Facade contractors and hire firms need a battery-powered vacuum lifter that hangs from a crane or hoist hook, grips a glass pane, and lets two workers turn it and lay it flat or stand it up. Sites have scaffolding close to the wall, rain, and no power at the hook. A dropped pane can kill, so no single leak or flat battery may release it. Panes are wiped clean and dry first, and a sling secures them on site. Hirers will later want an accessory that spreads the grip for larger panes.

The maker is a steel fabricator with a small machine shop. Tooling money covers one small mould and no more.

| Need | Target or limit |
|---|---|
| Rated pane | 350 kg flat, 300 kg upright, centred within 50 mm |
| Grip, intact (EN 13155) | twice the rated load |
| Grip after one leak or power loss | pane still held |
| Structure | no lasting set at twice the rated load; 20,000 lifts |
| Movement | 90° from upright to flat; endless turning, held at least every quarter turn |
| Hand effort | two people tilt a 2 m pane of 150 kg |
| Lean of an upright pane | 12° at most |
| Smallest pane | 800 x 800 mm |
| Depth in front of the glass | 240 mm at most |
| Own mass | 42 kg at most |
| Supply | 12 V on board; 8 h of work; recharged in 12 h from a 230 V socket |
| Hook | 1 t hook or shackle, opening at least 50 mm wide |
| Volume | 200 a year |
| Price | 4,500 euros in the catalogue, 1,800 to make |

**Design reasoning**

**What the pane asks of the grip**

A flat pane of 350 kg pulls with 3.43 kN. An upright one of 300 kg weighs 2.94 kN and hangs by friction alone, which is the harder case. I set the alarm at -70 kPa and count the grip there; at -60 kPa one circuit alone would have nothing to spare with an upright pane 50 mm off centre. For rubber on dry glass I assume a friction of 0.5.

"Still held after one leak" means two separate vacuum circuits. With one large pad for each, the survivor would sit off the pane's centre and peel. Two such pads would also be about 416 mm across, or 832 mm side by side, too wide for an 800 mm pane. I take four pads of 300 mm on a cross, 270 mm from its centre, and join them in diagonal pairs. Either pair is then centred on the load, and the four span 682 mm.

One pad seals on about 280 mm: 0.0616 m² x 70 kPa = 4.3 kN. A pair gives 8.6 kN, 2.5 times the flat load.

**Keeping it shallow**

The order from the hook is lifting arm, tilt pin, tilt head, spindle, crossed frame, pads. A housing stacked in front of the frame would start 97 mm from the glass and push everything about 52 mm outward, to some 262 mm. So the housing wraps round the beams instead. Its floor lies behind them and its cover is 123 mm from the glass. The tilt pin then sits at 188 mm and the whole lifter is 211 mm deep.

An eye straight above the pin would make an upright pane lean by atan(188/623) = 17°. A 40° crank brings the eye plate back to 107 mm from the glass, and the lean falls to about 10°. The eye plate starts 441 mm above the axis, outside the turning guard, whose corners stay within 395 mm. Its slot is 56 mm wide.

**Tilting without a motor**

Upright, the pane's pull passes 185 mm from the tilt pin: 2.94 kN x 0.185 m = 545 N m, or about 600 N m with the lifter's own weight. A drive for that would need 7 kN on an 85 mm lever, and the price aim leaves no room for it. People tilt the pane by its edge, and a spring latch holds it upright.

The latch stands 85 mm above the pin and takes 600 / 0.085 = 7.1 kN. Its 12 mm bolt bends more than it shears: 7.1 kN x 6.4 mm over 168 mm³ is about 270 MPa. It is therefore 42CrMo4, hardened and ground. A bent plate on the arm lifts the bolt as the pane comes up, so that it drops in by itself. One square bar between the cheeks ends the swing at -1° and 97°. The extra 7° bring the eye over the pin, where a flat pane hangs level.

The arm is S355 box section, 50 x 35 x 4 mm. At the latch it carries about 550 N m; with the sleeve's holes taken out, 5,250 mm³ remain, so 105 MPa. The mitred knee sets the wall, since stress crowds into its two inner corners. For the plain mitre I estimate about 260 MPa there at 300 kg and some 47,000 lifts; at twice the load its 520 MPa would pass the steel's 355. So a 5 mm plate is welded on each side of the knee. The plates thicken only the side walls, and the section grows from 5,840 to 7,890 mm³: 260 x 5,840/7,890 = 192 MPa, or 385 MPa at twice the load, which is still too much. How far they also ease the crowding in the corners has to be worked out. Stress and life are still to be tested.

**Turning on a plain spindle**

A 35 mm spindle turns in two dry composite bushes in the frame's hub. Their centres are 60 mm apart, so the inner one carries 2.9 kN x 110/60 = 5.3 kN, or 11 MPa on its 35 x 14 mm. The spindle bends most at the flange: 2.9 kN x 119 mm over 4,195 mm³ = 82 MPa. Ball bearings would need seals against site dust, and hand speed does not call for them.

An index disc with eight holes gives a stop every 45°. A pane 50 mm off centre turns with 147 N m, which is 2.2 kN on a bolt 66 mm out. The latch is the same as the tilt latch. No hose or wire crosses this joint, because pump, battery and valve all turn with the pads.

**A frame that stores vacuum**

Each circuit needs a reserve behind a non-return valve. Separate tanks would take up housing room, so I close the beams with welded bulkheads instead. They are S355 box section, 70 x 50 x 2.5 mm. The long beam holds about 0.85 l for one circuit, and the two short ones, joined by a hose, about 0.75 l for the other. If one circuit carries a flat pane alone, 50 mm off centre, one pad pulls up to 2.0 kN; where a short beam meets the long one that gives 2.0 kN x 235 mm over 9,040 mm³ = 52 MPa.

Beyond the bulkheads the arms are open tubes. The later extension arms slide in there and use the pad pin's hole, and the pads' coiled hoses stretch to follow. Drain plugs are reached the same way.

**Pads that settle on the glass**

Each pad hangs in two folded brackets on a 12 mm pin. It rocks 4° each way against two springs, and slots give it 3 mm of float, so all four lips meet the pane. The plates are aluminium. Steel ones of the same size would add 2.5 kg each, and 10 kg on top of 38 breaks the mass limit. The EPDM seal is moulded onto the plate; this is where the one mould goes.

The brackets are worst off with an upright pane 50 mm off centre and the frame turned 45°. At twice the load, or with one circuit lost, one pad then takes 2.94/2 x 320/270 = 1.74 kN along its pin. The arm's edge bears on a bracket 27.5 mm up, and the pin pulls with 1.2 kN, 25.5 mm inside the screws: 1.74 x 27.5 + 1.2 x 25.5 = 78 N m, over 217 mm³ about 360 MPa. S355 would yield there, so the brackets are 5 mm S700MC, folded to a 10 mm radius.

**Letting go only on purpose**

A solenoid valve would tie the pane to wiring and battery. A hand slide valve stays where it is put, and a sprung catch makes release a double action. It has one slide for each circuit, linked together. In each, one ring shuts the reserve before another vents the pads.

With the valve at grip, buzzer and red lamp are on unless both circuits hold -70 kPa and the supply has 11 V. They are fed from ahead of the main switch or from a 9 V cell, so a dead battery also warns.

**Power for a shift**

The 12 V diaphragm pump draws 2.5 A, starts at -73 kPa and stops at -77. A 7 Ah lead battery runs it for 2.7 h at most, a third of a shift, after meter and lamp have had their share. Tight pads need it only while gripping. A lithium pack would be lighter, but mass does not demand it and price speaks against it. The 1 A charger needs 7 h plus topping up. Its mains lead hangs down for charging; for work it goes round the tray's lower corner into a clip, which holds it behind the plug, since a loose lead could catch as the frame turns.

**Making 200 a year**

At this volume plates, brackets, tray and cover are laser-cut and folded; beams and arm are sawn and welded; pins, spindle, valve and pad plates are turned. Bearing seats and latch threads are finished after welding. The cut edges of tray and cover are rounded to 0.5 mm before painting, since square ones can cut hands. A moulded housing would need a second tool. Bushes, pump, gauges, switches, fittings and fasteners are bought.

Hoses are 6 mm, red and green by circuit, and cross the beams in set lanes under the cover. Leads end in plugs that differ by series or pin count; only the two vacuum switches share a type, and they may be exchanged.

**Assembly and service**

The frame is welded and its reserves leak-tested, then bushes, tray, manifolds and index disc go on. The head's spindle passes through the hub and is held by a castle nut and split pin. Cover, rotation latch, arm, tilt latch, battery and pads follow. The cover comes off with the arm in place. The battery leaves through a hatch in the back, once the two upper pads are unpinned.

**Check against the brief**

- Intact grip: flat met on paper, 3.7 times the load with the pane 50 mm off centre. Upright it is about 2.3 times at worst, with the frame turned 45° as well. That leaves some 15% on an assumed friction: to be tested.
- One circuit lost: upright 1.39 centred, but only 1.17 at 50 mm off centre with the frame turned 45°; an alarm at -60 kPa would leave 1.17 x 60/70 = 1.0 there. To be tested, with a shear test of the rubber; the sling is essential. The pump can't go much beyond its -77 kPa, since it reaches -85 at best. If the shear test leaves less, the pads must grow; the longer pumping is to be tested, also for high ground, where the pump draws less.
- Power lost: the pane is held by non-return valves, reserves and the hand valve; for how long is to be tested.
- Twice the load without set: not shown. Arm, spindle and beams stay below yield, and so do the pad brackets at their screws, with about 360 MPa against 700. The knee's corners don't, with 385 MPa against 355: unless a closer sum clears them, the knee needs thicker plates or a diaphragm in its mitre. The 10 mm head flange, which takes the latch's moment from the right cheek to the spindle, must also be worked out before release. To be tested: a proof load must show whether any set can be measured.
- 20,000 lifts: to be tested.
- Movement: missed at flat with a pane off centre. 90° and endless turning with eight stops are met, provided that the charger's lead is in its clip. There is no latch at flat, so the pane must be gripped at its centre: 50 mm off, as the brief allows, it can hang atan(50/188) = 15° from level. Flat therefore needs a latch of its own, nearer the pin than the upright one's 85 mm, which would put it 188 + 85 = 273 mm from the glass; room for it within the 240 mm has to be worked out.
- Hand effort: 150 kg x 9.81 x 0.188 m = 277 N m, about 140 N each at 1 m plus a little for the lifter. To be tested. Panes above 200 kg are tilted by the hoist, lower edge on the ground.
- Lean: met with a thin, centred pane, about 10°. A 40 mm thick unit gripped 50 mm too low leans 11.5°, plus about 0.3° of play in the latch, which leaves hardly any margin: to be tested. Beyond 12°, the arm must be made longer.
- Smallest pane: met, 682 mm over the pads.
- Depth: met, 211 mm with the pane upright.
- Mass: 38 kg by design, without the latch at flat; to be weighed with it.
- 12 V: met. Shift and recharge: to be tested.
- Hook: met, 56 mm.
- Rain: to be tested. The board's plugs take contact grease and the tray drains at its lowest corner.
- Spreading accessory: provided for.
- Volume: met by processes with a single mould.
- Price: not costed. Hand tilting, folded sheet, the lead battery and the single mould serve it.

One compromise remains: changing the battery means unpinning two pads.

**Open points**

The model that follows doesn't have these changes yet:
- Needed before release: a latch at flat.
- Needed before release, unless a closer sum clears the knee's corners: thicker knee plates or a diaphragm in the mitre.

design.py (build123d, millimetres) builds the pieces and their assembly, and ends with product, the parts list, where each made piece names the folder of its shop programs. Its other words: bodies: what moves as one, the first standing still; joins: how the copies of a body hold; joints: a tree, each at 0 in the pose drawn; stops: copies that meet at the end of a range; followers: pushed along until they touch; springs: their two ends; cables: drawn only; order: each copy with the way it comes from, and how far; show: about six seconds of the product at work; stands: false if it is held, hung or bolted down; mounted: what a wall, door or bench holds; carries: the load of its use; yearly: how many are made in a year; spec: the ratings, loads, sizes and flows of such a product; drives: what moves each axis; tools: tool points with their payload. Part 1 of 3:

FILE: design.py
"""Battery vacuum lifter for glass: four pads, two circuits, turned and tilted by hand; 350 kg flat, 300 kg upright."""

import math
from collections import Counter

from build123d import *


# The glass is the plane y = 0. A name that ends in _H is a height above the glass, one in _AT a distance from the rotation axis.
AXIS_Z = 555
ARM_ANGLES = UR, UL, LL, LR = 45, 135, 225, 315  # the frame's arms: upper right, upper left, lower left, lower right
RIGHT, LEFT = 0, 180
HOSE_SIDE = {UR: 1, UL: -1, LL: 1, LR: -1}  # the side of each arm that faces the upright centre line

# Threads: major diameter, pitch, tap drill
M5, M6, M8, M8_FINE, M10_FINE = (5, 0.8, 4.2), (6, 1, 5), (8, 1.25, 6.8), (8, 1, 7), (10, 1, 9)
M16_FINE, M18_FINE, M20 = (16, 1.5, 14.5), (18, 1, 17), (20, 2.5, 17.5)
G1_8, G1_4 = (9.73, 0.907, 8.8), (13.16, 1.337, 11.8)  # ISO 228 air ports
CLEAR = {4: 4.5, 5: 5.5, 6: 6.6, 8: 9}  # ISO 273 clearance holes
CLINCH = {3: (4.2, 6.3, 1.5), 5: (6.4, 8.7, 2)}  # self-clinching nuts: shank, body, height
LEAD_IN, CHAMFER = 0.5, 1
CENTRE_D = 2.5  # 60 degree centre hole in the end of a slender pin
WELD_GAP = 0.2  # play of a piece that is set in a hole for welding

# Crossed frame; the inner length of each beam is a vacuum reserve
BEAM_W, BEAM_D, BEAM_WALL, BEAM_R = 70, 50, 2.5, 5
BEAM_LOW_H = 47
BEAM_MID_H, BEAM_TOP_H = BEAM_LOW_H + BEAM_D / 2, BEAM_LOW_H + BEAM_D
RESERVE_AT, BULKHEAD_T, ARM_END_AT = 165, 5, 345
SOCKET_AT = RESERVE_AT + BULKHEAD_T
DRAIN_PLUG = (8, 5, 4)  # DIN 906 R1/8 in each bulkhead: length, key, its depth; an arm that points down empties its reserve
PORT_AT = (97, 146)
BOSS_D, BOSS_COLLAR_D, BOSS_COLLAR, BOSS_L = 16, 20, 2, 10
STUD_AT, STUD_SIDE, STUD_L, STUD_FLANGE, STUD_HOLE = 150, 20, 10, (6.5, 1), 8  # ISO 13918 weld studs carry the tray and leave the reserves tight

# Guard
GUARD_D, GUARD_WALL, GUARD_BEND_R = 25, 2, 50
GUARD_AT, GUARD_SIDE_AT, GUARD_LOW_AT, GUARD_PAST = 332, 317, 368, 31
GUARD_H = BEAM_TOP_H + GUARD_D / 2

# Rotation joint
HUB_D, HUB_LOW_H, HUB_TOP_H = 55, 43, 117
HUB_BUSH = (35, 39, 16, 47, 2)  # bore, outside, length, flange, wall
HUB_RING_D, HUB_RING_BORE, HUB_RING_T = 112, 68, 12
HUB_RING_TAPPED, HUB_RING_DRILLED = 9.5, 11  # blind, so that no tool meets the reserves under the ring
DISC_D, DISC_T, DISC_BORE = 160, 8, 55.5
DISC_SCREW_AT, DISC_SCREWS, DISC_SINK_D = 48, 4, 13.5
INDEX_AT, INDEX_D, INDEX_STOPS = 66, 13, 8  # the latches' holes leave 0.5 all round for welding
RUNNING_PLAY, END_PLAY, SPINDLE_PLAY, CHEEK_PLAY = 0.04, 0.2, 0.6, 0.5
FLANGE_D, FLANGE_T, FLANGE_LUG_R, FLANGE_KEY_HOLE = 116, 10, 17, 6
FLANGE_LOBE_R, FLANGE_LOBE_AT = 15, 50  # under the right cheek, which brings in the moment of an upright pane
FLANGE_LOW_H = HUB_TOP_H + HUB_BUSH[4]
FLANGE_TOP_H = FLANGE_LOW_H + FLANGE_T
SPINDLE_D, SPINDLE_HEAD_D, SPINDLE_HEAD, SPINDLE_THREAD = HUB_BUSH[0] - RUNNING_PLAY, 50, 14, 30
SPINDLE_COLLAR_D, SPINDLE_BEVEL, SPINDLE_FILLET = 46, 3, 1.5  # welded on both sides of the flange: a fillet round the head, and the bevel filled flush
SPINDLE_SHOULDER_H = HUB_LOW_H - HUB_BUSH[4] - SPINDLE_PLAY
SPINDLE_L = FLANGE_TOP_H - SPINDLE_SHOULDER_H
SPINDLE_RELIEF, SPINDLE_TIP = (16.4, 4), 1.8  # diameter and width; the thread's chamfer
THRUST_D, THRUST_BORE, THRUST_T = 50, 20.5, 5
NUT_AF, NUT_HEX, NUT_HIGH, NUT_CROWN_D, NUT_SLOT = 30, 16, 22, 28, 4.5  # DIN 935 M20 castle nut; it clamps the washer on the spindle's shoulder
SPLIT_PIN_HOLE_D, SPLIT_PIN_D, SPLIT_PIN_L, SPLIT_PIN_EYE_D = 4, 3.7, 40, 7.4  # ISO 1234
SPLIT_PIN_DEPTH = THRUST_T + NUT_HEX + NUT_SLOT / 2  # behind the shoulder

# Lifting arm and tilt joint
PIVOT_H = 188
ARM_W, ARM_D, ARM_WALL, ARM_R = 50, 35, 4, 6  # the mitre at the knee sets the wall, and is welded right through
ARM_FOOT, ARM_KNEE, CRANK_ANGLE = 38, 386, 40
KNEE_T, KNEE_REACH = 5, 55  # a plate on each side relieves the mitre's inner corners
EYE_H, EYE_T, EYE_W, EYE_HOLE_W, EYE_SLOT, EYE_AT = 112, 10, 120, 56, 50, 570
EYE_NECK_W, EYE_NECK_AT = 62, 441
CRANK_L = (PIVOT_H - EYE_H) / math.sin(math.radians(CRANK_ANGLE))
ARM_BUSH = (16, 18, 17, 24, 1)
SLEEVE_D, SLEEVE_L = 25, 55
RAMP_W, RAMP_FLAT, RAMP_L, RAMP_ANGLE, RAMP_R = 48, 22, 30, 20, 4  # the tilt latch rides up this plate and drops into its sleeve
RAMP_T = (SLEEVE_L - ARM_W) / 2
RAMP_TILTS = (38, 20)  # the latch is at the ramp's foot, and at its top
CHEEK_T, CHEEK_BASE, CHEEK_NOSE, CHEEK_R = FLANGE_T, 38, 21, 12
CHEEK_GAP = SLEEVE_L + 2 * (ARM_BUSH[4] + CHEEK_PLAY)
CHEEK_OUT = CHEEK_GAP / 2 + CHEEK_T
CHEEK_BACK = PIVOT_H - FLANGE_TOP_H
LEFT_CHEEK_TOP, RIGHT_CHEEK_TOP = 50, 108
RIGHT_CHEEK_FOOT = 54
TILT_LATCH_AT = 85
# Two people tilt up to 200 kg by the pane's edge; a heavier pane is tilted by the hoist, with its lower edge on the ground.
# The pane tilts 90 degrees. The arm goes 1 more past upright, to free the latch, and 7 more past flat, where the eye is over the pin and the pane hangs level.
TILT_RANGE, STOP_W = (-1, 97), 20  # one square bar ends the tilt both ways
PAST_UPRIGHT, PAST_FLAT = math.radians(-TILT_RANGE[0]), math.radians(TILT_RANGE[1] - 90)
STOP_UP = ARM_D / 2 * math.cos(PAST_FLAT) + ARM_FOOT * math.sin(PAST_FLAT)
STOP_BACK = ARM_D / 2 / math.cos(PAST_UPRIGHT) + (STOP_UP + STOP_W) * math.tan(PAST_UPRIGHT)
TILT_PIN_D, TILT_PIN_HEAD = ARM_BUSH[0] - RUNNING_PLAY, (35, 4)
DOWEL_D, DOWEL_L, DOWEL_AT, DOWEL_SEAT_D, DOWEL_HOLE_D = 4, 14, 13.5, 3.97, 4.5  # keeps the tilt pin from turning in the cheeks
TILT_WASHER = (17, 30, 3)
TILT_PIN_HOLE_D, TILT_PIN_END = 5, 8
TILT_PIN_HOLE = 2 * CHEEK_OUT + TILT_WASHER[2] + 4.5

# Latch, the same for tilt and rotation
LATCH_BORE, LATCH_AF, LATCH_HEX, LATCH_BARREL_D, LATCH_L = 12, 22, 8, 20, 47
LATCH_NOSE, LATCH_RELIEF, LATCH_EDGE = CHEEK_T, (16.6, 2), 0.7
LATCH_DRILL, LATCH_REAMED, LATCH_FLOOR, LATCH_STEM_HOLE = 11.8, 32, 42, 6.2
LATCH_OUT, LATCH_GUIDED, LATCH_TRAVEL, LATCH_STEP_D, LATCH_THREAD = 10, 18, 11, 8, 10
LATCH_SPRING = dict(wire=1, outer=11, active_coils=7, free_length=33, fitted_length=LATCH_FLOOR - LATCH_GUIDED)
KNOB_D, KNOB_HIGH, KNOB_TAPPED = 25, 22.5, 11  # DIN 319

# Pads
PAD_AT, PAD_D = 270, 300
PLATE_D, PLATE_RIM, PLATE_BOSS_D, PLATE_T, PLATE_LOW_H = 240, 5, 175, 16, 6  # the rim lies inside the rubber
PLATE_TOP_H = PLATE_LOW_H + PLATE_T
SEAL_FACE_H, SEAL_BACK_H, SEAL_SHOULDER_D, SEAL_SHOULDER_R = 4, 15, 268, 10
LIP_T, LIP_FLAT, LIP_ROOT_H = 1.5, 2, 7
LAND_H, LAND_W, LAND_RADII, LAND_GAP, LAND_GAPS = 2, 14, (18, 40, 92, 114), 6, 6
PAD_PORT, PAD_PORT_SEAL_D, PAD_PORT_TAPPED = (50, 50), 14, 9
BRACKET_T, BRACKET_BEND_R, BRACKET_L, BRACKET_IN, BRACKET_OUT, BRACKET_NOSE_R = 5, 10, 70, 36, 78, 16
PAD_SCREW, PAD_SCREW_L, PAD_TAPPED, PAD_DRILLED = (20, 64), 14, 11.5, 14
PAD_PIN_D, PAD_PIN_HEAD, PAD_PIN_FIT, PAD_PIN_HOLE_D, PAD_PIN_END, PAD_PIN_PLAY = 11.95, (20, 4), 12.2, 3, 7, 0.5
PAD_PIN_HOLE = 2 * (BRACKET_IN + BRACKET_T) + PAD_PIN_HOLE_D / 2 + PAD_PIN_PLAY
PAD_ROCK, POST_AT, POST_AF, POST_HEX, POST_D, POST_SHANK, POST_RELIEF = 4, 50, 12, 10, 11.8, 10, (6.2, 2)
PAD_FLOAT = 3  # slots in the brackets let each pad give and roll, so that all four lips meet the glass
POST_HIGH = BEAM_LOW_H - PLATE_TOP_H - 4
PAD_SPRING = dict(wire=2, outer=20, active_coils=4, free_length=31, fitted_length=BEAM_LOW_H - PLATE_TOP_H)

# Housing: a square on its corner, cut off left and right
SHEET_T, SHEET_R, CORNER_RELIEF, CORNER_GAP = 1.5, 1.5, 0.75, 0.3
TRAY_AT, TRAY_SIDE_AT, TRAY_TOP_H = 213, 179, 119
TRAY_LOW_H = BEAM_LOW_H - SHEET_T
TRAY_HUB_HOLE, TRAY_NOTCH_AT, TRAY_NOTCH_W, TRAY_NOTCH_R = 100, 159, 76, 5  # the floor clears the frame's welds
TRAY_BRIDGE = (178, 206)  # it runs on under each arm, where two more studs carry the battery's corner
TRAY_DRAIN_AT, TRAY_DRAIN_D = 200, 6  # lets rain out at the lowest corner
COVER_PLAY, COVER_H, SKIRT = 0.2, 123, 25  # the walls stand free at their corners and spring to the skirt, which takes up the folds' tolerance
COVER_AT, COVER_SIDE_AT = TRAY_AT + COVER_PLAY + SHEET_T, TRAY_SIDE_AT + COVER_PLAY + SHEET_T
COVER_OPENING, COVER_SCREW, COVER_SCREW_HOLE = 176, (78, 108), 6.5
GAUGE_X, GAUGE_Y, GAUGE_HOLE = 127, 48, 65
BEZEL_D, BEZEL_BORE, BEZEL_T, BEZEL_SCREW_AT, BEZEL_SCREW_HOLE = 82, 63, 2, 37.5, 4  # the bezel is set to its gauge and hides the gap
# Fittings in the walls: the wall, the place along it, the height
COUPLING_SIDE, COUPLING_H, COUPLING_HOLE = 58, 86, 14.5
SWITCH_PLACE, SWITCH_HOLE = (LL, 122, 73), 23
METER_PLACE, METER_CUT = (LL, 175, 73), (45, 26)
LAMP_PLACES, LAMP_HOLE = [(LEFT, -86, 85), (LEFT, -86, 60)], 12.5  # warning and ready
CHARGER_LEAD_PLACE = (LEFT, -62, 73)
GROMMET_HOLE, GROMMET_BORE = 12, 9
LEAD_CLIP_PLACE = (LR, -170, 70)  # holds the charger's mains lead behind its plug while the frame turns

# Charger, strapped to the left wall
CHARGER, CHARGER_Y, CHARGER_H = (114, 40, 32), -23, 75
CHARGER_SEAM, CHARGER_PANEL = (1, 0.6), (90, 26, 0.5)  # between the halves of its case: width, depth; the sunk panel in its top
TIE_Y, TIE_W, TIE_T = -36, 7.6, 1.6
PLUG_PLACE = (-68, -536, 60)

# Battery in the upper corner: a hatch in the back presses it into its strap
BATTERY, BATTERY_PLACE, BATTERY_TABS = (151, 94, 65), (125, 124), (-61, 14, 51)
FOAM_T, FOAM_SQUEEZED = 6, 4
STRAP_W, STRAP_PLAY, STRAP_FOOT, STRAP_SCREW, STRAP_STOP = 30, 0.5, 20, 60, 25  # legs and tongues spring round a large battery
BAY, BAY_NOTCH = (154, 96), (12, 18)  # the opening in the floor, with room for the tabs
HATCH, HATCH_R, HATCH_SCREWS, HATCH_PILOT_D = (166, 136), 6, (80, 116), 10

# The main fuse and the warning's back-up cell are changed from the back of the housing
FUSE_PLACE, FUSE_HOLE = (100, 46), 12.5
CELL_PLACE, CELL_CUT = (50, 100), (22, 31)

# Pump and board, in the lower corner
PUMP_PLACE, PUMP_HEAD, PUMP_MOTOR_D, PUMP_L = (94, 104), (48, 40, 44), 38, 102
PUMP_FEET, PUMP_PORT_SIDE, PUMP_PORT_Z = [(x, y) for x in (-17, 17) for y in (10, 88)], 12, 33
PUMP_SHAFT_D, PUMP_ARMATURE, PUMP_ECCENTRIC, PUMP_THROW = 5, (24, 36), (14, 8), 2.5
BUFFER_D, BUFFER_HIGH, BUFFER_STUD = 10, 10, 10
CHECK_VALVE_L = 30
BOARD, BOARD_PLACE, BOARD_HOLES, BOARD_HOLE_D, STANDOFF_L = (110, 50, 1.6), (151, 135), (100, 40), 3.2, 8
BOARD_H = TRAY_LOW_H + STANDOFF_L
# Each lead has a plug of its own, but for the two vacuum switches, which may change places. Two cores take a plug's outer pins.
BOARD_SOCKETS = {  # place, JST series, pins
    "J1": (15, 17, "NV", 3),  # battery
    "J2": (-8, -17, "VH", 3),  # main switch
    "J3": (34, 17, "VH", 2),  # pump
    "J4": (-21, -17, "XA", 2),  # charger
    "J5": (35.5, -17, "NV", 2),  # battery meter
    "J6": (-36, 17, "VH", 4),  # right vacuum switch
    "J7": (-17, 17, "VH", 4),  # left vacuum switch
    "J8": (-36, -17, "XA", 4),  # both lamps
    "J9": (21, -17, "XA", 5),  # valve switch
    "J10": (-0.5, 17, "XA", 3),  # back-up cell
}
SOCKET_PITCH, SOCKET_PIN_HOLE = {"NV": 5, "VH": 3.96, "XA": 2.5}, {"NV": 1.7, "VH": 1.7, "XA": 0.95}
SOCKET_BODY = {"NV": (5, 8.5, 3.2), "VH": (3.96, 8.5, 3.2), "XA": (5, 6.4, 7.5)}  # length beyond the pins' span, width, height
SOCKET_HIGH = {"NV": 16.5, "VH": 16.5, "XA": 11}  # with the plug in it

# Manifold under each gauge
MANIFOLD_W, MANIFOLD_HIGH, MANIFOLD_ENDS = 25, 45, (-64, 14)
GALLERY_Z, MANIFOLD_PORT_Y, MANIFOLD_SCREWS = 24, -46, (-56, 0)
PORT_TAPPED, GAUGE_TAPPED, MANIFOLD_TAPPED, MANIFOLD_DRILLED = 8, 13, 10, 13

# Grip valve on the right wall: one slide for each circuit, linked
VALVES = ((90, 59), (68, 24))  # height above the glass, distance from the wall: red circuit, green circuit
VALVE_Y, VALVE_TRAVEL = -48, 12
SLIDE_D, SLIDE_L, SLIDE_BORE, SLIDE_CHAMFER = 38, 100, 20, 3
SLIDE_GROOVE_D, LINK_GROOVE, LINK_GROOVE_W, CATCH_GROOVE, CATCH_GROOVE_W = 30, 12, 5.5, 88, 7
SLIDE_RECESS_D, SLIDE_VENT, SLIDE_CHAMBER = 23, 25, (39, 64.5)
SEAL_GROOVE_D, SEAL_GROOVE_W, SEAL_PLACES, O_RING = 23.5, 2.65, (27.5, 36.5, 67), (19.5, 2)  # squeezed a tenth, in silicone grease
WAIST_D, WAIST, VALVE_SLOPE = 36, (65, 75), 20  # its flank presses the valve switch at the end of the release stroke
VALVE_SPAN = SLIDE_L + VALVE_TRAVEL
VALVE_T, VALVE_BEND_R = 3, 3
SPOOL_D, SPOOL_AF, SPOOL_HEAD, SPOOL_THREAD, SPOOL_RELIEF = 19.92, 22, 10, 9, (13.8, 2.5)
SPOOL_L = VALVE_SPAN + VALVE_T + END_PLAY
SPOOL_OUTLET, SPOOL_INLET, SPOOL_CROSS_D = 38, 58, 3
SPOOL_NECK_D, SPOOL_NECK_W = 16, 6  # the cross holes open in necks with sloped rims, so that no O-ring meets a hole
SPOOL_HOLES = (16.2, 20.2)
VALVE_WEB_H, VALVE_TAB_H, VALVE_TAB_W, VALVE_TAB_OUT, VALVE_EAR_R = 48, 96, 24, 35, 17
VALVE_STUDS, VALVE_STUD_H = (-28, 48), 68
LINK_D, LINK_T, LINK_PLAY, LINK_BARB, LINK_WAIST = 38, 5, 0.3, 0.6, 24
CATCH_Y, CATCH_TRAVEL, CATCH_THREAD, CATCH_PIN = VALVE_Y + CATCH_GROOVE, 5, 17, 5
CATCH_H = VALVES[1][0] + SLIDE_GROOVE_D / 2 + END_PLAY + CATCH_TRAVEL + CATCH_THREAD
VALVE_SWITCH_PLACE, VALVE_SWITCH_TRAVEL = (RIGHT, VALVE_Y + 72, VALVES[1][0]), (SLIDE_D - WAIST_D) / 2
FILTER_L, FILTER_HEAD, FILTER_BOWL = 22, 7, (26, 11)

# Hoses and their fittings
HOSE_D, HOSE_BEND_R, COIL_R, COIL_PITCH = 6, 19, 22, 9
ELBOW_AXIS, ELBOW_REACH = 14, 21
COUPLING_OUT, COUPLING_IN = 14, 20

UP, DOWN = (Align.CENTER, Align.CENTER, Align.MIN), (Align.CENTER, Align.CENTER, Align.MAX)
FACE = Pos(0, 0, AXIS_Z) * Rot(90, 0, 0)  # x to the right, y up, z away from the glass
FLIP = Rot(180, 0, 0)


def arm_frame(angle, r=0, t=0, h=0):
    """A place r along an arm, t to its side and h above the glass."""
    return Rot(0, 0, angle) * Pos(r, t, h)


def wall_frame(angle, t=0, h=0, reach=(TRAY_AT, TRAY_SIDE_AT)):
    """A place on the outside of a wall: x along it, y away from the glass, z outward."""
    return arm_frame(angle, reach[angle in (RIGHT, LEFT)], t, h) * Location(Plane.YZ)


def rims(builder, axis=Axis.Z):
    """The edges of both end faces."""
    groups = builder.edges().filter_by(GeomType.CIRCLE).group_by(axis)
    return groups[0] + groups[-1]


def drilled(d, depth, point=118):
    """What a drill takes out, down from z = 0."""
    with BuildPart() as hole:
        if depth:
            Cylinder(d / 2, depth, align=DOWN)
        if point < 180:
            with Locations((0, 0, -depth)):
                Cone(0, d / 2, d / 2 / math.tan(math.radians(point / 2)), align=DOWN)
    return hole.part


def centre_hole():
    return drilled(CENTRE_D, 0, 60)


def tapped(thread, depth, drill_depth, point=118):
    """A blind tapped hole, down from z = 0."""
    with BuildPart() as hole:
        add(drilled(thread[2], drill_depth, point))
        Cylinder(thread[0] / 2, depth, align=DOWN)
    return hole.part


def box_section(w, d, wall, r):
    with BuildSketch() as section:
        RectangleRounded(w, d, r)
        RectangleRounded(w - 2 * wall, d - 2 * wall, r - wall, mode=Mode.SUBTRACT)
    return section.sketch


def hexagon(across_flats):
    with BuildSketch() as section:
        RegularPolygon(across_flats / 2, 6, major_radius=False)
    return section.sketch


def sheet_bend(length, t, r):
    """A quarter bend along x that leaves a sheet on z = 0 at y = 0 and turns up at y = r."""
    with BuildPart() as bend:
        with BuildSketch(Plane.YZ):
            with Locations((0, r + t)):
                Circle(r + t)
                Circle(r, mode=Mode.SUBTRACT)
            Rectangle(r + t, r + t, align=Align.MIN, mode=Mode.INTERSECT)
        extrude(amount=length / 2, both=True)
    return bend.part


# ---------------------------------------------------------------- lifting arm


def make_lifting_arm():
    with BuildPart() as arm:
        extrude(Pos(0, 0, -ARM_FOOT) * box_section(ARM_W, ARM_D, ARM_WALL, ARM_R), amount=ARM_FOOT + ARM_KNEE + ARM_D)
        split(bisect_by=Plane(Pos(0, 0, ARM_KNEE) * Rot(-CRANK_ANGLE / 2, 0, 0)), keep=Keep.BOTTOM)
        with BuildSketch(Plane.YZ):
            with Locations((0, 0), (0, TILT_LATCH_AT)):
                Circle(SLEEVE_D / 2)
        extrude(amount=ARM_W, both=True, mode=Mode.SUBTRACT)
    return arm.part


def make_arm_crank():
    with BuildPart() as crank:
        extrude(Pos(0, 0, -ARM_D) * box_section(ARM_W, ARM_D, ARM_WALL, ARM_R), amount=CRANK_L + 2 * ARM_D)
        split(bisect_by=Plane(Rot(CRANK_ANGLE / 2, 0, 0)), keep=Keep.TOP)
        split(bisect_by=Plane(Pos(0, 0, CRANK_L) * Rot(CRANK_ANGLE - 90, 0, 0)), keep=Keep.BOTTOM)
    return crank.part


def make_knee_plate():
    """Lies on the arm's side and follows its mitre; the knee is at the origin."""
    half, turn = ARM_D / 2, math.radians(CRANK_ANGLE)
    mitre = half * math.tan(turn / 2)
    end = lambda side: (KNEE_REACH * math.sin(turn) + side * half * math.cos(turn), KNEE_REACH * math.cos(turn) - side * half * math.sin(turn))
    with BuildPart() as plate:
        with BuildSketch(Plane.YZ):
            Polygon((half, -KNEE_REACH), (half, -mitre), end(1), end(-1), (-half, mitre), (-half, -KNEE_REACH), align=None)
        extrude(amount=KNEE_T / 2, both=True)
    return plate.part


def make_eye_plate():
    with BuildPart() as eye:
        with BuildSketch() as outline:
            SlotCenterToCenter(EYE_SLOT, EYE_W, rotation=90)
            Rectangle(EYE_NECK_W, EYE_AT - EYE_NECK_AT, align=(Align.CENTER, Align.MAX))
            fillet(outline.vertices().group_by(Axis.Y)[1], 20)
            fillet(outline.vertices().group_by(Axis.Y)[0], 4)
            SlotCenterToCenter(EYE_SLOT, EYE_HOLE_W, rotation=90, mode=Mode.SUBTRACT)  # takes a 1 t hook or shackle
        extrude(amount=EYE_T)
    return eye.part


def arm_sleeve(bore):
    with BuildPart() as sleeve:
        Cylinder((SLEEVE_D - WELD_GAP) / 2, SLEEVE_L, align=UP)
        Hole(bore / 2)
        chamfer(rims(sleeve), LEAD_IN)
    return sleeve.part


def make_pivot_sleeve():
    return arm_sleeve(ARM_BUSH[1])  # H7 for the bushes


def make_latch_sleeve():
    return arm_sleeve(INDEX_D)


def make_latch_ramp():
    """The latch runs on z = 0, flush with the sleeve's end; the leg is bent in behind the arm."""
    with BuildPart() as ramp:
        with BuildSketch(Plane.YZ):
            with BuildLine() as middle:
                flat = Line((-ARM_D / 2, RAMP_T / 2), (RAMP_FLAT, RAMP_T / 2))
                bend = JernArc(flat @ 1, flat % 1, 1.5 * RAMP_T, RAMP_ANGLE)
                PolarLine(bend @ 1, RAMP_L, RAMP_ANGLE)
            trace(middle.line, line_width=RAMP_T)
        extrude(amount=RAMP_W / 2, both=True)
        corners = ramp.edges().filter_by(GeomType.LINE).filter_by(lambda edge: abs(edge.length - RAMP_T) < 0.01).group_by(Axis.Y)
        fillet(corners[0] + corners[-1], RAMP_R)
        Hole(SLEEVE_D / 2)
    return ramp.part


# ---------------------------------------------------------------- tilt head


def make_head_flange():
    with BuildPart() as flange:
        with BuildSketch() as outline:
            Circle(FLANGE_D / 2)
            with Locations((0, -INDEX_AT / 2)):
                SlotCenterToCenter(INDEX_AT, 2 * FLANGE_LUG_R, rotation=90)
            with Locations((CHEEK_OUT - CHEEK_T / 2, FLANGE_LOBE_AT / 2)):
                SlotCenterToCenter(FLANGE_LOBE_AT, 2 * FLANGE_LOBE_R, rotation=90)
            fillet([v for v in outline.vertices() if abs(v.Y) > 1 and abs(math.hypot(v.X, v.Y) - FLANGE_D / 2) < 0.01], 6)
        extrude(amount=FLANGE_T)
        Hole((SPINDLE_COLLAR_D + WELD_GAP) / 2)
        with Locations((0, -INDEX_AT)):
            Hole(M18_FINE[0] / 2)
        with PolarLocations(DISC_SCREW_AT, 2):
            Hole(FLANGE_KEY_HOLE / 2)  # a key reaches the screws of the index disc
    return flange.part


def make_spindle():
    with BuildPart() as spindle:
        Cylinder(SPINDLE_HEAD_D / 2, SPINDLE_HEAD, align=UP)
        Cylinder(SPINDLE_COLLAR_D / 2, FLANGE_T, align=DOWN)
        chamfer(spindle.edges().group_by(Axis.Z)[0], SPINDLE_BEVEL)
        Cylinder(SPINDLE_D / 2, SPINDLE_L, align=DOWN)
        chamfer(rims(spindle), CHAMFER)
        fillet(spindle.edges().filter_by_position(Axis.Z, -FLANGE_T, -FLANGE_T).sort_by(SortBy.RADIUS)[0], SPINDLE_FILLET)
        with Locations((0, 0, -SPINDLE_L)):
            Cylinder(SPINDLE_RELIEF[0] / 2, SPINDLE_RELIEF[1], align=DOWN)
        with Locations((0, 0, -SPINDLE_L - SPINDLE_RELIEF[1])):
            Cylinder(M20[0] / 2, SPINDLE_THREAD - SPINDLE_RELIEF[1], align=DOWN)
        chamfer(spindle.edges().group_by(Axis.Z)[0], SPINDLE_TIP)
        with Locations(Pos(0, 0, -SPINDLE_L - SPLIT_PIN_DEPTH) * Rot(90, 0, 0)):
            Hole(SPLIT_PIN_HOLE_D / 2)
        add(Pos(0, 0, -SPINDLE_L - SPINDLE_THREAD) * FLIP * centre_hole(), mode=Mode.SUBTRACT)
    return spindle.part


def make_thrust_washer():
    with BuildPart() as washer:
        Cylinder(THRUST_D / 2, THRUST_T, align=UP)
        Hole(THRUST_BORE / 2)
        chamfer(rims(washer), LEAD_IN)
    return washer.part


def make_left_cheek():
    with BuildPart() as cheek:
        with BuildSketch() as outline:
            Polygon((-CHEEK_BACK, -CHEEK_BASE), (CHEEK_NOSE, -CHEEK_NOSE), (CHEEK_NOSE, CHEEK_NOSE), (-CHEEK_R, LEFT_CHEEK_TOP),
                    (-CHEEK_BACK + 1.5 * CHEEK_R, LEFT_CHEEK_TOP), (-CHEEK_BACK, CHEEK_BASE), align=None)
            fillet([v for v in outline.vertices() if v.X > 1 - CHEEK_BACK], CHEEK_R)
        extrude(amount=CHEEK_T)
        Hole(ARM_BUSH[0] / 2)
        with Locations((0, DOWEL_AT)):
            Hole(DOWEL_SEAT_D / 2)
    return cheek.part


def make_right_cheek():
    with BuildPart() as cheek:
        with BuildSketch() as outline:
            Polygon((-CHEEK_BACK, -CHEEK_BASE), (CHEEK_NOSE, -CHEEK_BASE), (CHEEK_NOSE, RIGHT_CHEEK_TOP), (-CHEEK_NOSE, RIGHT_CHEEK_TOP),
                    (-CHEEK_BACK, RIGHT_CHEEK_FOOT), align=None)
            fillet([v for v in outline.vertices() if v.X > 1 - CHEEK_BACK], CHEEK_R)
        extrude(amount=CHEEK_T)
        Hole(ARM_BUSH[0] / 2)
        with Locations((0, TILT_LATCH_AT)):
            Hole(M18_FINE[0] / 2)
    return cheek.part


def make_tilt_stop():
    with BuildPart() as stop:
        Box(CHEEK_GAP, STOP_W, STOP_W, align=(Align.CENTER, Align.MIN, Align.MIN))
    return stop.part


def cross_pin(d, head, hole, hole_d, end):
    """A headed pin with a cross hole; the head bears on z = 0."""
    with BuildPart() as pin:
        Cylinder(head[0] / 2, head[1], align=UP)
        Cylinder(d / 2, hole + end, align=DOWN)
        chamfer(rims(pin), CHAMFER)
        with Locations(Pos(0, 0, -hole) * Rot(0, 90, 0)):
            Hole(hole_d / 2)
        add(Pos(0, 0, -hole - end) * FLIP * centre_hole(), mode=Mode.SUBTRACT)
    return pin.part


def make_tilt_pin():
    with BuildPart() as pin:
        add(cross_pin(TILT_PIN_D, TILT_PIN_HEAD, TILT_PIN_HOLE, TILT_PIN_HOLE_D, TILT_PIN_END))
        with Locations((DOWEL_AT, 0)):
            Hole(DOWEL_HOLE_D / 2)
    return pin.part


def make_latch_body():
    with BuildPart() as body:
        Cylinder(M18_FINE[0] / 2, LATCH_NOSE - LATCH_RELIEF[1], align=UP)
        Cylinder(LATCH_RELIEF[0] / 2, LATCH_NOSE, align=UP)
        extrude(Pos(0, 0, LATCH_NOSE) * hexagon(LATCH_AF), amount=LATCH_HEX)
        with Locations((0, 0, LATCH_NOSE)):
            Cylinder(LATCH_BARREL_D / 2, LATCH_L - LATCH_NOSE, align=UP)
        Cylinder(LATCH_BORE / 2, LATCH_REAMED, align=UP, mode=Mode.SUBTRACT)
        chamfer(rims(body), LATCH_EDGE)
        Cylinder(LATCH_DRILL / 2, LATCH_FLOOR, align=UP, mode=Mode.SUBTRACT)
        Hole(LATCH_STEM_HOLE / 2)
    return body.part


def make_latch_pin():
    with BuildPart() as pin:
        with Locations((0, 0, -LATCH_OUT)):
            Cylinder((LATCH_BORE - RUNNING_PLAY) / 2, LATCH_OUT + LATCH_GUIDED, align=UP)
        Cylinder(LATCH_STEP_D / 2, LATCH_FLOOR - LATCH_TRAVEL, align=UP)  # meets the body's floor when pulled
        Cylinder(M6[0] / 2, LATCH_L + LATCH_THREAD, align=UP)
        chamfer(rims(pin), LATCH_EDGE)
        fillet(pin.edges().filter_by_position(Axis.Z, LATCH_GUIDED, LATCH_GUIDED).sort_by(SortBy.RADIUS)[0], 0.5)
    return pin.part


def coil_spring(spring):
    # the room that the coil takes as fitted
    with BuildPart() as coil:
        Cylinder(spring["outer"] / 2, spring["fitted_length"], align=UP)
        Hole(spring["outer"] / 2 - spring["wire"])
    return coil.part


def make_latch_spring():
    return coil_spring(LATCH_SPRING)


# ---------------------------------------------------------------- frame


def beam(start, end):
    """A length of the frame's box section along x."""
    with BuildPart() as tube:
        extrude(Plane.YZ.offset(start) * box_section(BEAM_W, BEAM_D, BEAM_WALL, BEAM_R), amount=end - start)
    return tube.part


def ported_beam(start):
    with BuildPart() as tube:
        add(beam(start, RESERVE_AT))
        with Locations(*[(r, 0, 0) for r in PORT_AT]):
            Cylinder(BOSS_D / 2, BEAM_D, align=UP, mode=Mode.SUBTRACT)
    return tube.part


def make_long_beam():
    with BuildPart() as tube:
        add(ported_beam(-RESERVE_AT))
        Hole((HUB_D + WELD_GAP) / 2)
    return tube.part


def make_short_beam():
    return ported_beam(BEAM_W / 2)


def make_bulkhead():
    with BuildPart() as plate:
        with BuildSketch():
            RectangleRounded(BEAM_W, BEAM_D, BEAM_R)
        extrude(amount=BULKHEAD_T)
        Hole(G1_8[0] / 2)
    return plate.part


def make_arm_socket():
    """Open at its end: an extension arm slides in and takes the pad pin's hole."""
    with BuildPart() as tube:
        add(beam(SOCKET_AT, ARM_END_AT))
        with Locations(Pos(PAD_AT, 0, 0) * Rot(90, 0, 0)):
            Hole(PAD_PIN_FIT / 2)
    return tube.part


def make_port_boss():
    with BuildPart() as boss:
        Cylinder(BOSS_COLLAR_D / 2, BOSS_COLLAR, align=UP)
        Cylinder((BOSS_D - WELD_GAP) / 2, BOSS_L - BOSS_COLLAR, align=DOWN)
        chamfer(rims(boss), LEAD_IN)
        Hole(G1_8[0] / 2)
    return boss.part


def make_hub():
    with BuildPart() as hub:
        Cylinder(HUB_D / 2, HUB_TOP_H - HUB_LOW_H, align=UP)
        Hole(HUB_BUSH[1] / 2)  # H7 for the bushes
        chamfer(rims(hub), CHAMFER)
    return hub.part


def make_hub_ring():
    with BuildPart() as ring:
        Cylinder(HUB_RING_D / 2, HUB_RING_T, align=UP)
        Hole(HUB_RING_BORE / 2)
        with Locations((0, 0, HUB_RING_T)), PolarLocations(DISC_SCREW_AT, DISC_SCREWS):
            add(tapped(M6, HUB_RING_TAPPED, HUB_RING_DRILLED, 180), mode=Mode.SUBTRACT)
    return ring.part


def make_index_disc():
    with BuildPart() as disc:
        Cylinder(DISC_D / 2, DISC_T, align=UP)
        Hole(DISC_BORE / 2)
        with PolarLocations(INDEX_AT, INDEX_STOPS):
            Hole(INDEX_D / 2)
        with Locations((0, 0, DISC_T)):
            with PolarLocations(DISC_SCREW_AT, DISC_SCREWS):
                CounterSinkHole(CLEAR[6] / 2, DISC_SINK_D / 2, counter_sink_angle=90)
    return disc.part


def guard_corners():
    """The centre line of the guard, from its left end round the bottom to its right end."""
    diagonal = GUARD_AT * math.sqrt(2)
    end = arm_frame(UR, GUARD_AT, GUARD_PAST).position
    right = [(diagonal - GUARD_LOW_AT, -GUARD_LOW_AT), (GUARD_SIDE_AT, GUARD_SIDE_AT - diagonal), (GUARD_SIDE_AT, diagonal - GUARD_SIDE_AT), (end.X, end.Y)]
    return [(-x, y) for x, y in reversed(right)] + right


def make_guard():
    with BuildPart() as guard:
        with BuildLine() as path:
            FilletPolyline(*guard_corners(), radius=GUARD_BEND_R)
        with BuildSketch(Plane(path.line @ 0, z_dir=path.line % 0)):
            Circle(GUARD_D / 2)
            Circle(GUARD_D / 2 - GUARD_WALL, mode=Mode.SUBTRACT)
        sweep()
    return guard.part


# ---------------------------------------------------------------- housing


def folded_hexagon(reach, height, short_of_arms=0):
    """A six-sided box folded from one sheet, open toward +z. Its long walls may stop short of the frame's arms."""
    fold = SHEET_R + SHEET_T
    long_at, side_at = reach[0] - fold, reach[1] - fold
    tip = long_at * math.sqrt(2)
    ear = lambda turn: SHEET_R * math.tan(math.radians(turn / 2)) - CORNER_GAP / 2 + CORNER_RELIEF
    walls = [(a, side_at - tip + CORNER_RELIEF, tip - side_at - CORNER_RELIEF, ear(45), ear(45)) for a in (RIGHT, LEFT)]
    for a, side in HOSE_SIDE.items():
        near = (short_of_arms, 0) if short_of_arms else (long_at - side_at * math.sqrt(2) + CORNER_RELIEF, ear(45))
        ends = sorted([(side * near[0], near[1]), (side * (long_at - CORNER_RELIEF), ear(90))])
        walls.append((a, ends[0][0], ends[1][0], ends[0][1], ends[1][1]))
    with BuildPart() as box:
        with BuildSketch():
            Rectangle(2 * long_at, 2 * long_at, rotation=45)
            Rectangle(2 * side_at, 2 * tip, mode=Mode.INTERSECT)
        extrude(amount=SHEET_T)
        for a, start, end, start_ear, end_ear in walls:
            with Locations(arm_frame(a, (long_at, side_at)[a in (RIGHT, LEFT)], (start + end) / 2) * Rot(0, 0, -90)):
                add(sheet_bend(end - start, SHEET_T, SHEET_R))
            with Locations(wall_frame(a, start - start_ear, fold, reach)):
                Box(end - start + start_ear + end_ear, height - fold, SHEET_T, align=(Align.MIN, Align.MIN, Align.MAX))
    return box.part


VALVE_ENDS = (VALVE_Y - SPOOL_THREAD - FILTER_L, VALVE_Y + SPOOL_L + SPOOL_HEAD)  # the faces that take the elbows
GROMMET_PLACES = [(RIGHT, y, h) for y in (VALVE_ENDS[1] + ELBOW_AXIS, VALVE_ENDS[0] - ELBOW_AXIS) for h, _ in VALVES] + [CHARGER_LEAD_PLACE]
COUPLING_PLACES = [(a, side * COUPLING_SIDE, COUPLING_H) for a, side in HOSE_SIDE.items()]
COVER_SCREW_PLACES = [(a, side * COVER_SCREW[0], COVER_SCREW[1]) for a, side in HOSE_SIDE.items()]
VALVE_STUD_PLACES = [(RIGHT, y, VALVE_STUD_H) for y in VALVE_STUDS]
TRAY_STUDS = [arm_frame(a, STUD_AT, t) for a in ARM_ANGLES for t in (-STUD_SIDE, STUD_SIDE)] + [arm_frame(a, sum(TRAY_BRIDGE) / 2, HOSE_SIDE[a] * STUD_SIDE) for a in (UR, UL)]
GAUGES = [Pos(x, GAUGE_Y) for x in (GAUGE_X, -GAUGE_X)]
MANIFOLD_FIXINGS = [gauge * Pos(0, y) for gauge in GAUGES for y in MANIFOLD_SCREWS]
BATTERY_FRAME, PUMP_FRAME = arm_frame(UR, *BATTERY_PLACE), arm_frame(LL, *PUMP_PLACE)
BOARD_FRAME = arm_frame(LL, *BOARD_PLACE) * Rot(0, 0, 90)
STRAP_FIXINGS = [BATTERY_FRAME * Pos(0, y) for y in (-STRAP_SCREW, STRAP_SCREW)]
HATCH_FIXINGS = [BATTERY_FRAME * corner for corner in GridLocations(*HATCH_SCREWS, 2, 2).local_locations]
PUMP_FIXINGS = [PUMP_FRAME * Pos(*foot) for foot in PUMP_FEET]
BOARD_FIXINGS = [BOARD_FRAME * corner for corner in GridLocations(*BOARD_HOLES, 2, 2).local_locations]
BEZEL_SCREWS = PolarLocations(BEZEL_SCREW_AT, 3, start_angle=90).local_locations


def make_tray():
    on_wall = lambda a, t, h: wall_frame(a, t, h - TRAY_LOW_H)
    with BuildPart() as tray:
        add(folded_hexagon((TRAY_AT, TRAY_SIDE_AT), TRAY_TOP_H - TRAY_LOW_H, TRAY_NOTCH_W / 2))
        with BuildSketch():
            for start, end, r in ((TRAY_NOTCH_AT, TRAY_BRIDGE[0], TRAY_NOTCH_R), (TRAY_BRIDGE[1], TRAY_AT + TRAY_NOTCH_R, SHEET_R)):
                with PolarLocations(start, len(ARM_ANGLES), UR):
                    RectangleRounded(end - start, TRAY_NOTCH_W, r, align=(Align.MIN, Align.CENTER))
            with Locations(BATTERY_FRAME):
                RectangleRounded(*BAY, 1)
                with Locations((BATTERY_TABS[0], -BATTERY[1] / 2)):
                    RectangleRounded(*BAY_NOTCH, 2)
            with Locations(arm_frame(LL, *CELL_PLACE)):
                Rectangle(*CELL_CUT)
        extrude(amount=SHEET_T, mode=Mode.SUBTRACT)
        for d, places in ((TRAY_HUB_HOLE, [Pos()]), (STUD_HOLE, TRAY_STUDS), (CLEAR[5], MANIFOLD_FIXINGS), (CLINCH[5][0], STRAP_FIXINGS + HATCH_FIXINGS),
                          (FUSE_HOLE, [arm_frame(UR, *FUSE_PLACE)]), (CLEAR[4], PUMP_FIXINGS), (CLINCH[3][0], BOARD_FIXINGS),
                          (TRAY_DRAIN_D, [arm_frame(LL, TRAY_DRAIN_AT, TRAY_DRAIN_AT)])):
            with Locations(*places):
                Cylinder(d / 2, SHEET_T, align=UP, mode=Mode.SUBTRACT)
        for d, places in ((COUPLING_HOLE, COUPLING_PLACES), (CLINCH[5][0], COVER_SCREW_PLACES), (GROMMET_HOLE, GROMMET_PLACES + [LEAD_CLIP_PLACE]),
                          (STUD_HOLE, VALVE_STUD_PLACES), (CLEAR[8], [VALVE_SWITCH_PLACE]), (SWITCH_HOLE, [SWITCH_PLACE]), (LAMP_HOLE, LAMP_PLACES)):
            with Locations(*[on_wall(*place) for place in places]):
                Cylinder(d / 2, SHEET_T, align=DOWN, mode=Mode.SUBTRACT)
        with Locations(on_wall(*METER_PLACE)):
            Box(*METER_CUT, SHEET_T, align=DOWN, mode=Mode.SUBTRACT)
        with Locations(on_wall(LEFT, -TIE_Y, CHARGER_H)):
            with GridLocations(0, CHARGER[1] + TIE_T + 1, 1, 2):
                Box(TIE_W + 1, TIE_T + 1, SHEET_T, align=DOWN, mode=Mode.SUBTRACT)  # slots for the charger's tie
    return tray.part


def make_cover():
    """Its face lies on z = 0, the skirt stands up from it."""
    reach = (COVER_AT, COVER_SIDE_AT)
    with BuildPart() as cover:
        add(folded_hexagon(reach, SKIRT))
        Hole(COVER_OPENING / 2)
        with Locations(*GAUGES):
            Hole(GAUGE_HOLE / 2)
            with Locations(*BEZEL_SCREWS):
                Hole(CLINCH[3][0] / 2)
        with Locations(*[wall_frame(a, t, COVER_H - h, reach) for a, t, h in COVER_SCREW_PLACES]):
            Cylinder(COVER_SCREW_HOLE / 2, SHEET_T, align=DOWN, mode=Mode.SUBTRACT)
    return cover.part


def make_gauge_bezel():
    with BuildPart() as bezel:
        Cylinder(BEZEL_D / 2, BEZEL_T, align=UP)
        Hole(BEZEL_BORE / 2)
        with Locations(*BEZEL_SCREWS):
            Hole(BEZEL_SCREW_HOLE / 2)
    return bezel.part


def make_battery_strap():
    """A hat over the battery, with a tongue at each of its ends; the top's outside lies on z = 0."""
    fold = SHEET_R + SHEET_T
    inside, tongue = BATTERY[1] / 2 + STRAP_PLAY, BATTERY[0] / 2 + STRAP_PLAY
    height = FOAM_SQUEEZED + BATTERY[2]
    with BuildPart() as strap:
        with BuildSketch() as top:
            Rectangle(STRAP_W, 2 * (inside - SHEET_R))
            Rectangle(2 * (tongue - SHEET_R), STRAP_W)
            fillet([v for v in top.vertices() if max(abs(v.X), abs(v.Y)) < STRAP_W], 5)
        extrude(amount=SHEET_T)
        for turn in (0, 180):
            with Locations(Rot(0, 0, turn) * Pos(0, inside - SHEET_R)):
                add(sheet_bend(STRAP_W, SHEET_T, SHEET_R))
                with Locations((0, SHEET_R, fold)):
                    Box(STRAP_W, SHEET_T, height - 2 * fold, align=(Align.CENTER, Align.MIN, Align.MIN))
                with Locations(Pos(0, SHEET_R + fold, height) * FLIP):
                    add(sheet_bend(STRAP_W, SHEET_T, SHEET_R))
                    Box(STRAP_W, STRAP_FOOT - fold, SHEET_T, align=(Align.CENTER, Align.MAX, Align.MIN))
            with Locations(Rot(0, 0, turn + 90) * Pos(0, tongue - SHEET_R)):
                add(sheet_bend(STRAP_W, SHEET_T, SHEET_R))
                with Locations((0, SHEET_R, fold)):
                    Box(STRAP_W, SHEET_T, STRAP_STOP - fold, align=(Align.CENTER, Align.MIN, Align.MIN))
        with GridLocations(0, 2 * STRAP_SCREW, 1, 2):
            Hole(CLEAR[5] / 2)
    return strap.part


def make_battery_hatch():
    with BuildPart() as hatch:
        with BuildSketch():
            RectangleRounded(*HATCH, HATCH_R)
        extrude(amount=SHEET_T)
        with GridLocations(*HATCH_SCREWS, 2, 2):
            Hole(CLEAR[5] / 2)
        with GridLocations(0, 2 * STRAP_SCREW, 1, 2):
            Hole(HATCH_PILOT_D / 2)  # the strap's nuts locate it
    return hatch.part


def make_battery_pad():
    with BuildPart() as pad:
        with BuildSketch():
            RectangleRounded(STRAP_W, BATTERY[1] - 10, 3)
        extrude(amount=FOAM_T)
    return pad.part


def make_control_board():
    with BuildPart() as board:
        Box(*BOARD, align=UP)
        with GridLocations(*BOARD_HOLES, 2, 2):
            Hole(BOARD_HOLE_D / 2)
        for x, y, series, pins in BOARD_SOCKETS.values():
            with Locations((x, y)), GridLocations(SOCKET_PITCH[series], 0, pins, 1):
                Hole(SOCKET_PIN_HOLE[series] / 2)
    return board.part


# ---------------------------------------------------------------- pads


PAD_THREADS = [(x * PAD_SCREW[0], y * PAD_SCREW[1]) for x, y in ((-1, -1), (1, -1), (1, 1), (-1, 1))] + [(-POST_AT, 0), (POST_AT, 0)]


def pad_plate_blank():
    with BuildPart() as blank:
        Cylinder(PLATE_D / 2, PLATE_RIM, align=UP)
        Cylinder(PLATE_BOSS_D / 2, PLATE_T, align=UP)
        chamfer(blank.edges().group_by(Axis.Z)[-1], CHAMFER)
    return blank.part


def make_pad_plate():
    with BuildPart() as plate:
        add(pad_plate_blank())
        with Locations((0, 0, PLATE_T)):
            with Locations(*PAD_THREADS):
                add(tapped(M8, PAD_TAPPED, PAD_DRILLED, 180), mode=Mode.SUBTRACT)
            with Locations(PAD_PORT):
                add(tapped(G1_8, PAD_PORT_TAPPED, PLATE_T), mode=Mode.SUBTRACT)
    return plate.part


def make_pad_seal():
    """Moulded over the plate's rim and face; the lip lies on z = 0."""
    edge, shoulder = PAD_D / 2, SEAL_SHOULDER_D / 2
    with BuildPart() as seal:
        with BuildSketch(Plane.XZ) as section:
            Polygon((0, SEAL_FACE_H), (shoulder - 4, SEAL_FACE_H), (edge - LIP_FLAT, 0), (edge, 0), (edge, LIP_T), (shoulder + 3, LIP_ROOT_H),
                    (shoulder - 3, SEAL_BACK_H), (0, SEAL_BACK_H), align=None)
            fillet([v for v in section.vertices() if v.X > 1 and v.Y > LIP_ROOT_H + 1], SEAL_SHOULDER_R)
        revolve(axis=Axis.Z)
        with BuildSketch(Plane.XY.offset(LAND_H)):  # the lands carry the glass by friction; air passes between them
            for r in reversed(LAND_RADII):
                Circle(r + LAND_W / 2)
                Circle(r - LAND_W / 2, mode=Mode.SUBTRACT)
            with PolarLocations(edge / 2, LAND_GAPS):
                Rectangle(edge, LAND_GAP, mode=Mode.SUBTRACT)
        extrude(amount=SEAL_FACE_H - LAND_H)
        with Locations((0, 0, PLATE_LOW_H)):
            add(pad_plate_blank(), mode=Mode.SUBTRACT)
        with Locations(PAD_PORT):
            Cylinder(PAD_PORT_SEAL_D / 2, PLATE_LOW_H, align=UP, mode=Mode.SUBTRACT)
    return seal.part

def make_pad_bracket():
    """The foot lies on z = 0 toward -y, the upright stands against y = 0."""
    fold, foot, pin = BRACKET_T + BRACKET_BEND_R, BRACKET_OUT - BRACKET_IN, BEAM_MID_H - PLATE_TOP_H
    with BuildPart() as bracket:
        with BuildSketch() as sole:
            with Locations((0, -fold)):
                Rectangle(BRACKET_L, foot - fold, align=(Align.CENTER, Align.MAX))
            fillet(sole.vertices().group_by(Axis.Y)[0], 10)
            with Locations(*[(x, BRACKET_IN - PAD_SCREW[1]) for x in (-PAD_SCREW[0], PAD_SCREW[0])]):
                Circle(CLEAR[8] / 2, mode=Mode.SUBTRACT)
        extrude(amount=BRACKET_T)
        with Locations((0, -fold)):
            add(sheet_bend(BRACKET_L, BRACKET_T, BRACKET_BEND_R))
        with BuildSketch(Plane.XZ) as upright:
            top = pin + BRACKET_NOSE_R + 2
            Polygon((-BRACKET_L / 2, fold), (BRACKET_L / 2, fold), (BRACKET_L / 2, pin / 2), (BRACKET_NOSE_R, top), (-BRACKET_NOSE_R, top), (-BRACKET_L / 2, pin / 2), align=None)
            fillet([v for v in upright.vertices() if v.Y > fold + 1], BRACKET_NOSE_R)
            with Locations((0, pin - PAD_FLOAT / 2)):
                SlotCenterToCenter(PAD_FLOAT, PAD_PIN_FIT, rotation=90, mode=Mode.SUBTRACT)
        extrude(amount=BRACKET_T)
    return bracket.part


def make_pad_pin():
    return cross_pin(PAD_PIN_D, PAD_PIN_HEAD, PAD_PIN_HOLE, PAD_PIN_HOLE_D, PAD_PIN_END)


def make_spring_post():
    """Guides a pad spring, and ends the pad's rocking against the arm."""
    with BuildPart() as post:
        Cylinder(POST_D / 2, POST_HIGH, align=UP)
        extrude(hexagon(POST_AF), amount=POST_HEX)
        Cylinder(POST_RELIEF[0] / 2, POST_RELIEF[1], align=DOWN)
        with Locations((0, 0, -POST_RELIEF[1])):
            Cylinder(M8[0] / 2, POST_SHANK - POST_RELIEF[1], align=DOWN)
        chamfer(rims(post), CHAMFER)
    return post.part


def make_pad_spring():
    return coil_spring(PAD_SPRING)


# ---------------------------------------------------------------- manifold and grip valve

MANIFOLD_PORTS = {  # z points out of each port
    "gauge": Pos(0, 0, MANIFOLD_HIGH),
    "top": Pos(0, MANIFOLD_PORT_Y, MANIFOLD_HIGH),
    "end": Pos(0, MANIFOLD_ENDS[0], GALLERY_Z) * Rot(90, 0, 0),
    1: Pos(MANIFOLD_W / 2, MANIFOLD_PORT_Y, GALLERY_Z) * Rot(0, 90, 0),
    -1: Pos(-MANIFOLD_W / 2, MANIFOLD_PORT_Y, GALLERY_Z) * Rot(0, -90, 0),
}
MANIFOLD_BORES = {  # thread, its depth, the drill's depth
    "gauge": (G1_4, GAUGE_TAPPED, MANIFOLD_HIGH - GALLERY_Z),
    "top": (G1_8, PORT_TAPPED, MANIFOLD_HIGH - GALLERY_Z),
    "end": (G1_8, PORT_TAPPED, -MANIFOLD_ENDS[0]),
    1: (G1_8, PORT_TAPPED, MANIFOLD_W / 2),
    -1: (G1_8, PORT_TAPPED, MANIFOLD_W / 2),
}


def make_manifold():
    with BuildPart() as block:
        with Locations((0, MANIFOLD_ENDS[0])):
            Box(MANIFOLD_W, MANIFOLD_ENDS[1] - MANIFOLD_ENDS[0], MANIFOLD_HIGH, align=(Align.CENTER, Align.MIN, Align.MIN))
        for name, port in MANIFOLD_PORTS.items():
            with Locations(port):
                add(tapped(*MANIFOLD_BORES[name]), mode=Mode.SUBTRACT)
        with Locations(*[Pos(0, y) * FLIP for y in MANIFOLD_SCREWS]):
            add(tapped(M5, MANIFOLD_TAPPED, MANIFOLD_DRILLED), mode=Mode.SUBTRACT)
    return block.part


def make_valve_bracket():
    """The web lies on the wall at z = 0, x runs along the spools, y is the height above the glass."""
    fold = VALVE_T + VALVE_BEND_R
    (far_h, far_out), (_, near_out) = VALVES
    web_top = VALVE_TAB_H - fold
    ear_w = web_top - VALVE_WEB_H - VALVE_T
    with BuildPart() as bracket:
        with Locations((VALVE_Y + VALVE_BEND_R, VALVE_WEB_H)):
            Box(VALVE_SPAN - 2 * VALVE_BEND_R, web_top - VALVE_WEB_H, VALVE_T, align=Align.MIN)
        with Locations(VALVE_SWITCH_PLACE[1:]):
            Hole(M8_FINE[0] / 2)
        for way, x, hole in ((-1, VALVE_Y, SPOOL_HOLES[0]), (1, VALVE_Y + VALVE_SPAN, SPOOL_HOLES[1])):
            with Locations(Pos(x - way * VALVE_BEND_R, VALVE_WEB_H + ear_w / 2) * Rot(0, 0, -90 * way)):
                add(sheet_bend(ear_w, VALVE_T, VALVE_BEND_R))
            with BuildSketch(Plane.YZ.offset(x)) as ear:
                Polygon((VALVE_WEB_H, fold), (VALVE_WEB_H + ear_w, fold), (VALVE_WEB_H + ear_w, near_out), (far_h + VALVE_EAR_R, far_out - VALVE_EAR_R / 2),
                        (far_h + VALVE_EAR_R, far_out + VALVE_EAR_R), (far_h - VALVE_EAR_R, far_out + VALVE_EAR_R), (VALVE_WEB_H, near_out + fold), align=None)
                fillet([v for v in ear.vertices() if v.Y > fold + 1], 14)
                with Locations(*VALVES):
                    Circle(hole / 2, mode=Mode.SUBTRACT)
            extrude(amount=way * VALVE_T)
        with Locations((CATCH_Y, web_top)):
            add(sheet_bend(VALVE_TAB_W, VALVE_T, VALVE_BEND_R))
        with BuildSketch(Plane.XZ.offset(-VALVE_TAB_H)) as tab:  # carries the safety catch
            with Locations((CATCH_Y, fold)):
                Rectangle(VALVE_TAB_W, VALVE_TAB_OUT - fold, align=(Align.CENTER, Align.MIN))
            fillet(tab.vertices().group_by(Axis.Y)[-1], 6)
            with Locations((CATCH_Y, near_out)):
                Circle(M10_FINE[0] / 2, mode=Mode.SUBTRACT)
        extrude(amount=VALVE_T)
    return bracket.part


SPOOL_BORES = (SPOOL_THREAD + SPOOL_OUTLET + 2, SPOOL_L + SPOOL_HEAD - SPOOL_INLET + 2)  # depths from the outlet end and from the inlet end


def dip(d, depth, start, end):
    """A shallow dip in a diameter, as (diameter, z): it is deepest from start to end, and slopes up on both sides."""
    run = depth / math.tan(math.radians(VALVE_SLOPE))
    return [(d, start - run), (d - 2 * depth, start), (d - 2 * depth, end), (d, end + run)]


SPOOL_DIPS = [dip(SPOOL_D, LEAD_IN, z - SPOOL_NECK_W / 2, z + SPOOL_NECK_W / 2) for z in (SPOOL_OUTLET, SPOOL_INLET)]
SLIDE_DIP = dip(SLIDE_D, VALVE_SWITCH_TRAVEL, *WAIST)


def make_valve_spool():
    """The reserve comes in at the head, the pads hang on the threaded end; a wall parts the two bores."""
    with BuildPart() as spool:
        Cylinder(SPOOL_D / 2, SPOOL_L, align=UP)
        chamfer(spool.edges().group_by(Axis.Z)[0], CHAMFER)  # leads the O-rings on
        extrude(Pos(0, 0, SPOOL_L) * hexagon(SPOOL_AF), amount=SPOOL_HEAD)
        Cylinder(SPOOL_RELIEF[0] / 2, SPOOL_RELIEF[1], align=DOWN)
        with Locations((0, 0, -SPOOL_RELIEF[1])):
            Cylinder(M16_FINE[0] / 2, SPOOL_THREAD - SPOOL_RELIEF[1], align=DOWN)
        chamfer(spool.edges().group_by(Axis.Z)[0], CHAMFER)
        for end, depth in zip((Pos(0, 0, -SPOOL_THREAD) * FLIP, Pos(0, 0, SPOOL_L + SPOOL_HEAD)), SPOOL_BORES):
            with Locations(end):
                add(tapped(G1_8, PORT_TAPPED, depth), mode=Mode.SUBTRACT)
        with BuildSketch(Plane.XZ):
            for profile in SPOOL_DIPS:
                Polygon(*[(d / 2, z) for d, z in reversed(profile)], align=None)
            with Locations(*[(SPOOL_NECK_D / 2, z) for z in (SPOOL_OUTLET, SPOOL_INLET)]):
                Rectangle(SPOOL_D, SPOOL_NECK_W, align=(Align.MIN, Align.CENTER))
        revolve(axis=Axis.Z, mode=Mode.SUBTRACT)
        with Locations(*[Pos(0, 0, z) * Rot(90, 0, 0) for z in (SPOOL_OUTLET, SPOOL_INLET)]):
            Hole(SPOOL_CROSS_D / 2)
    return spool.part
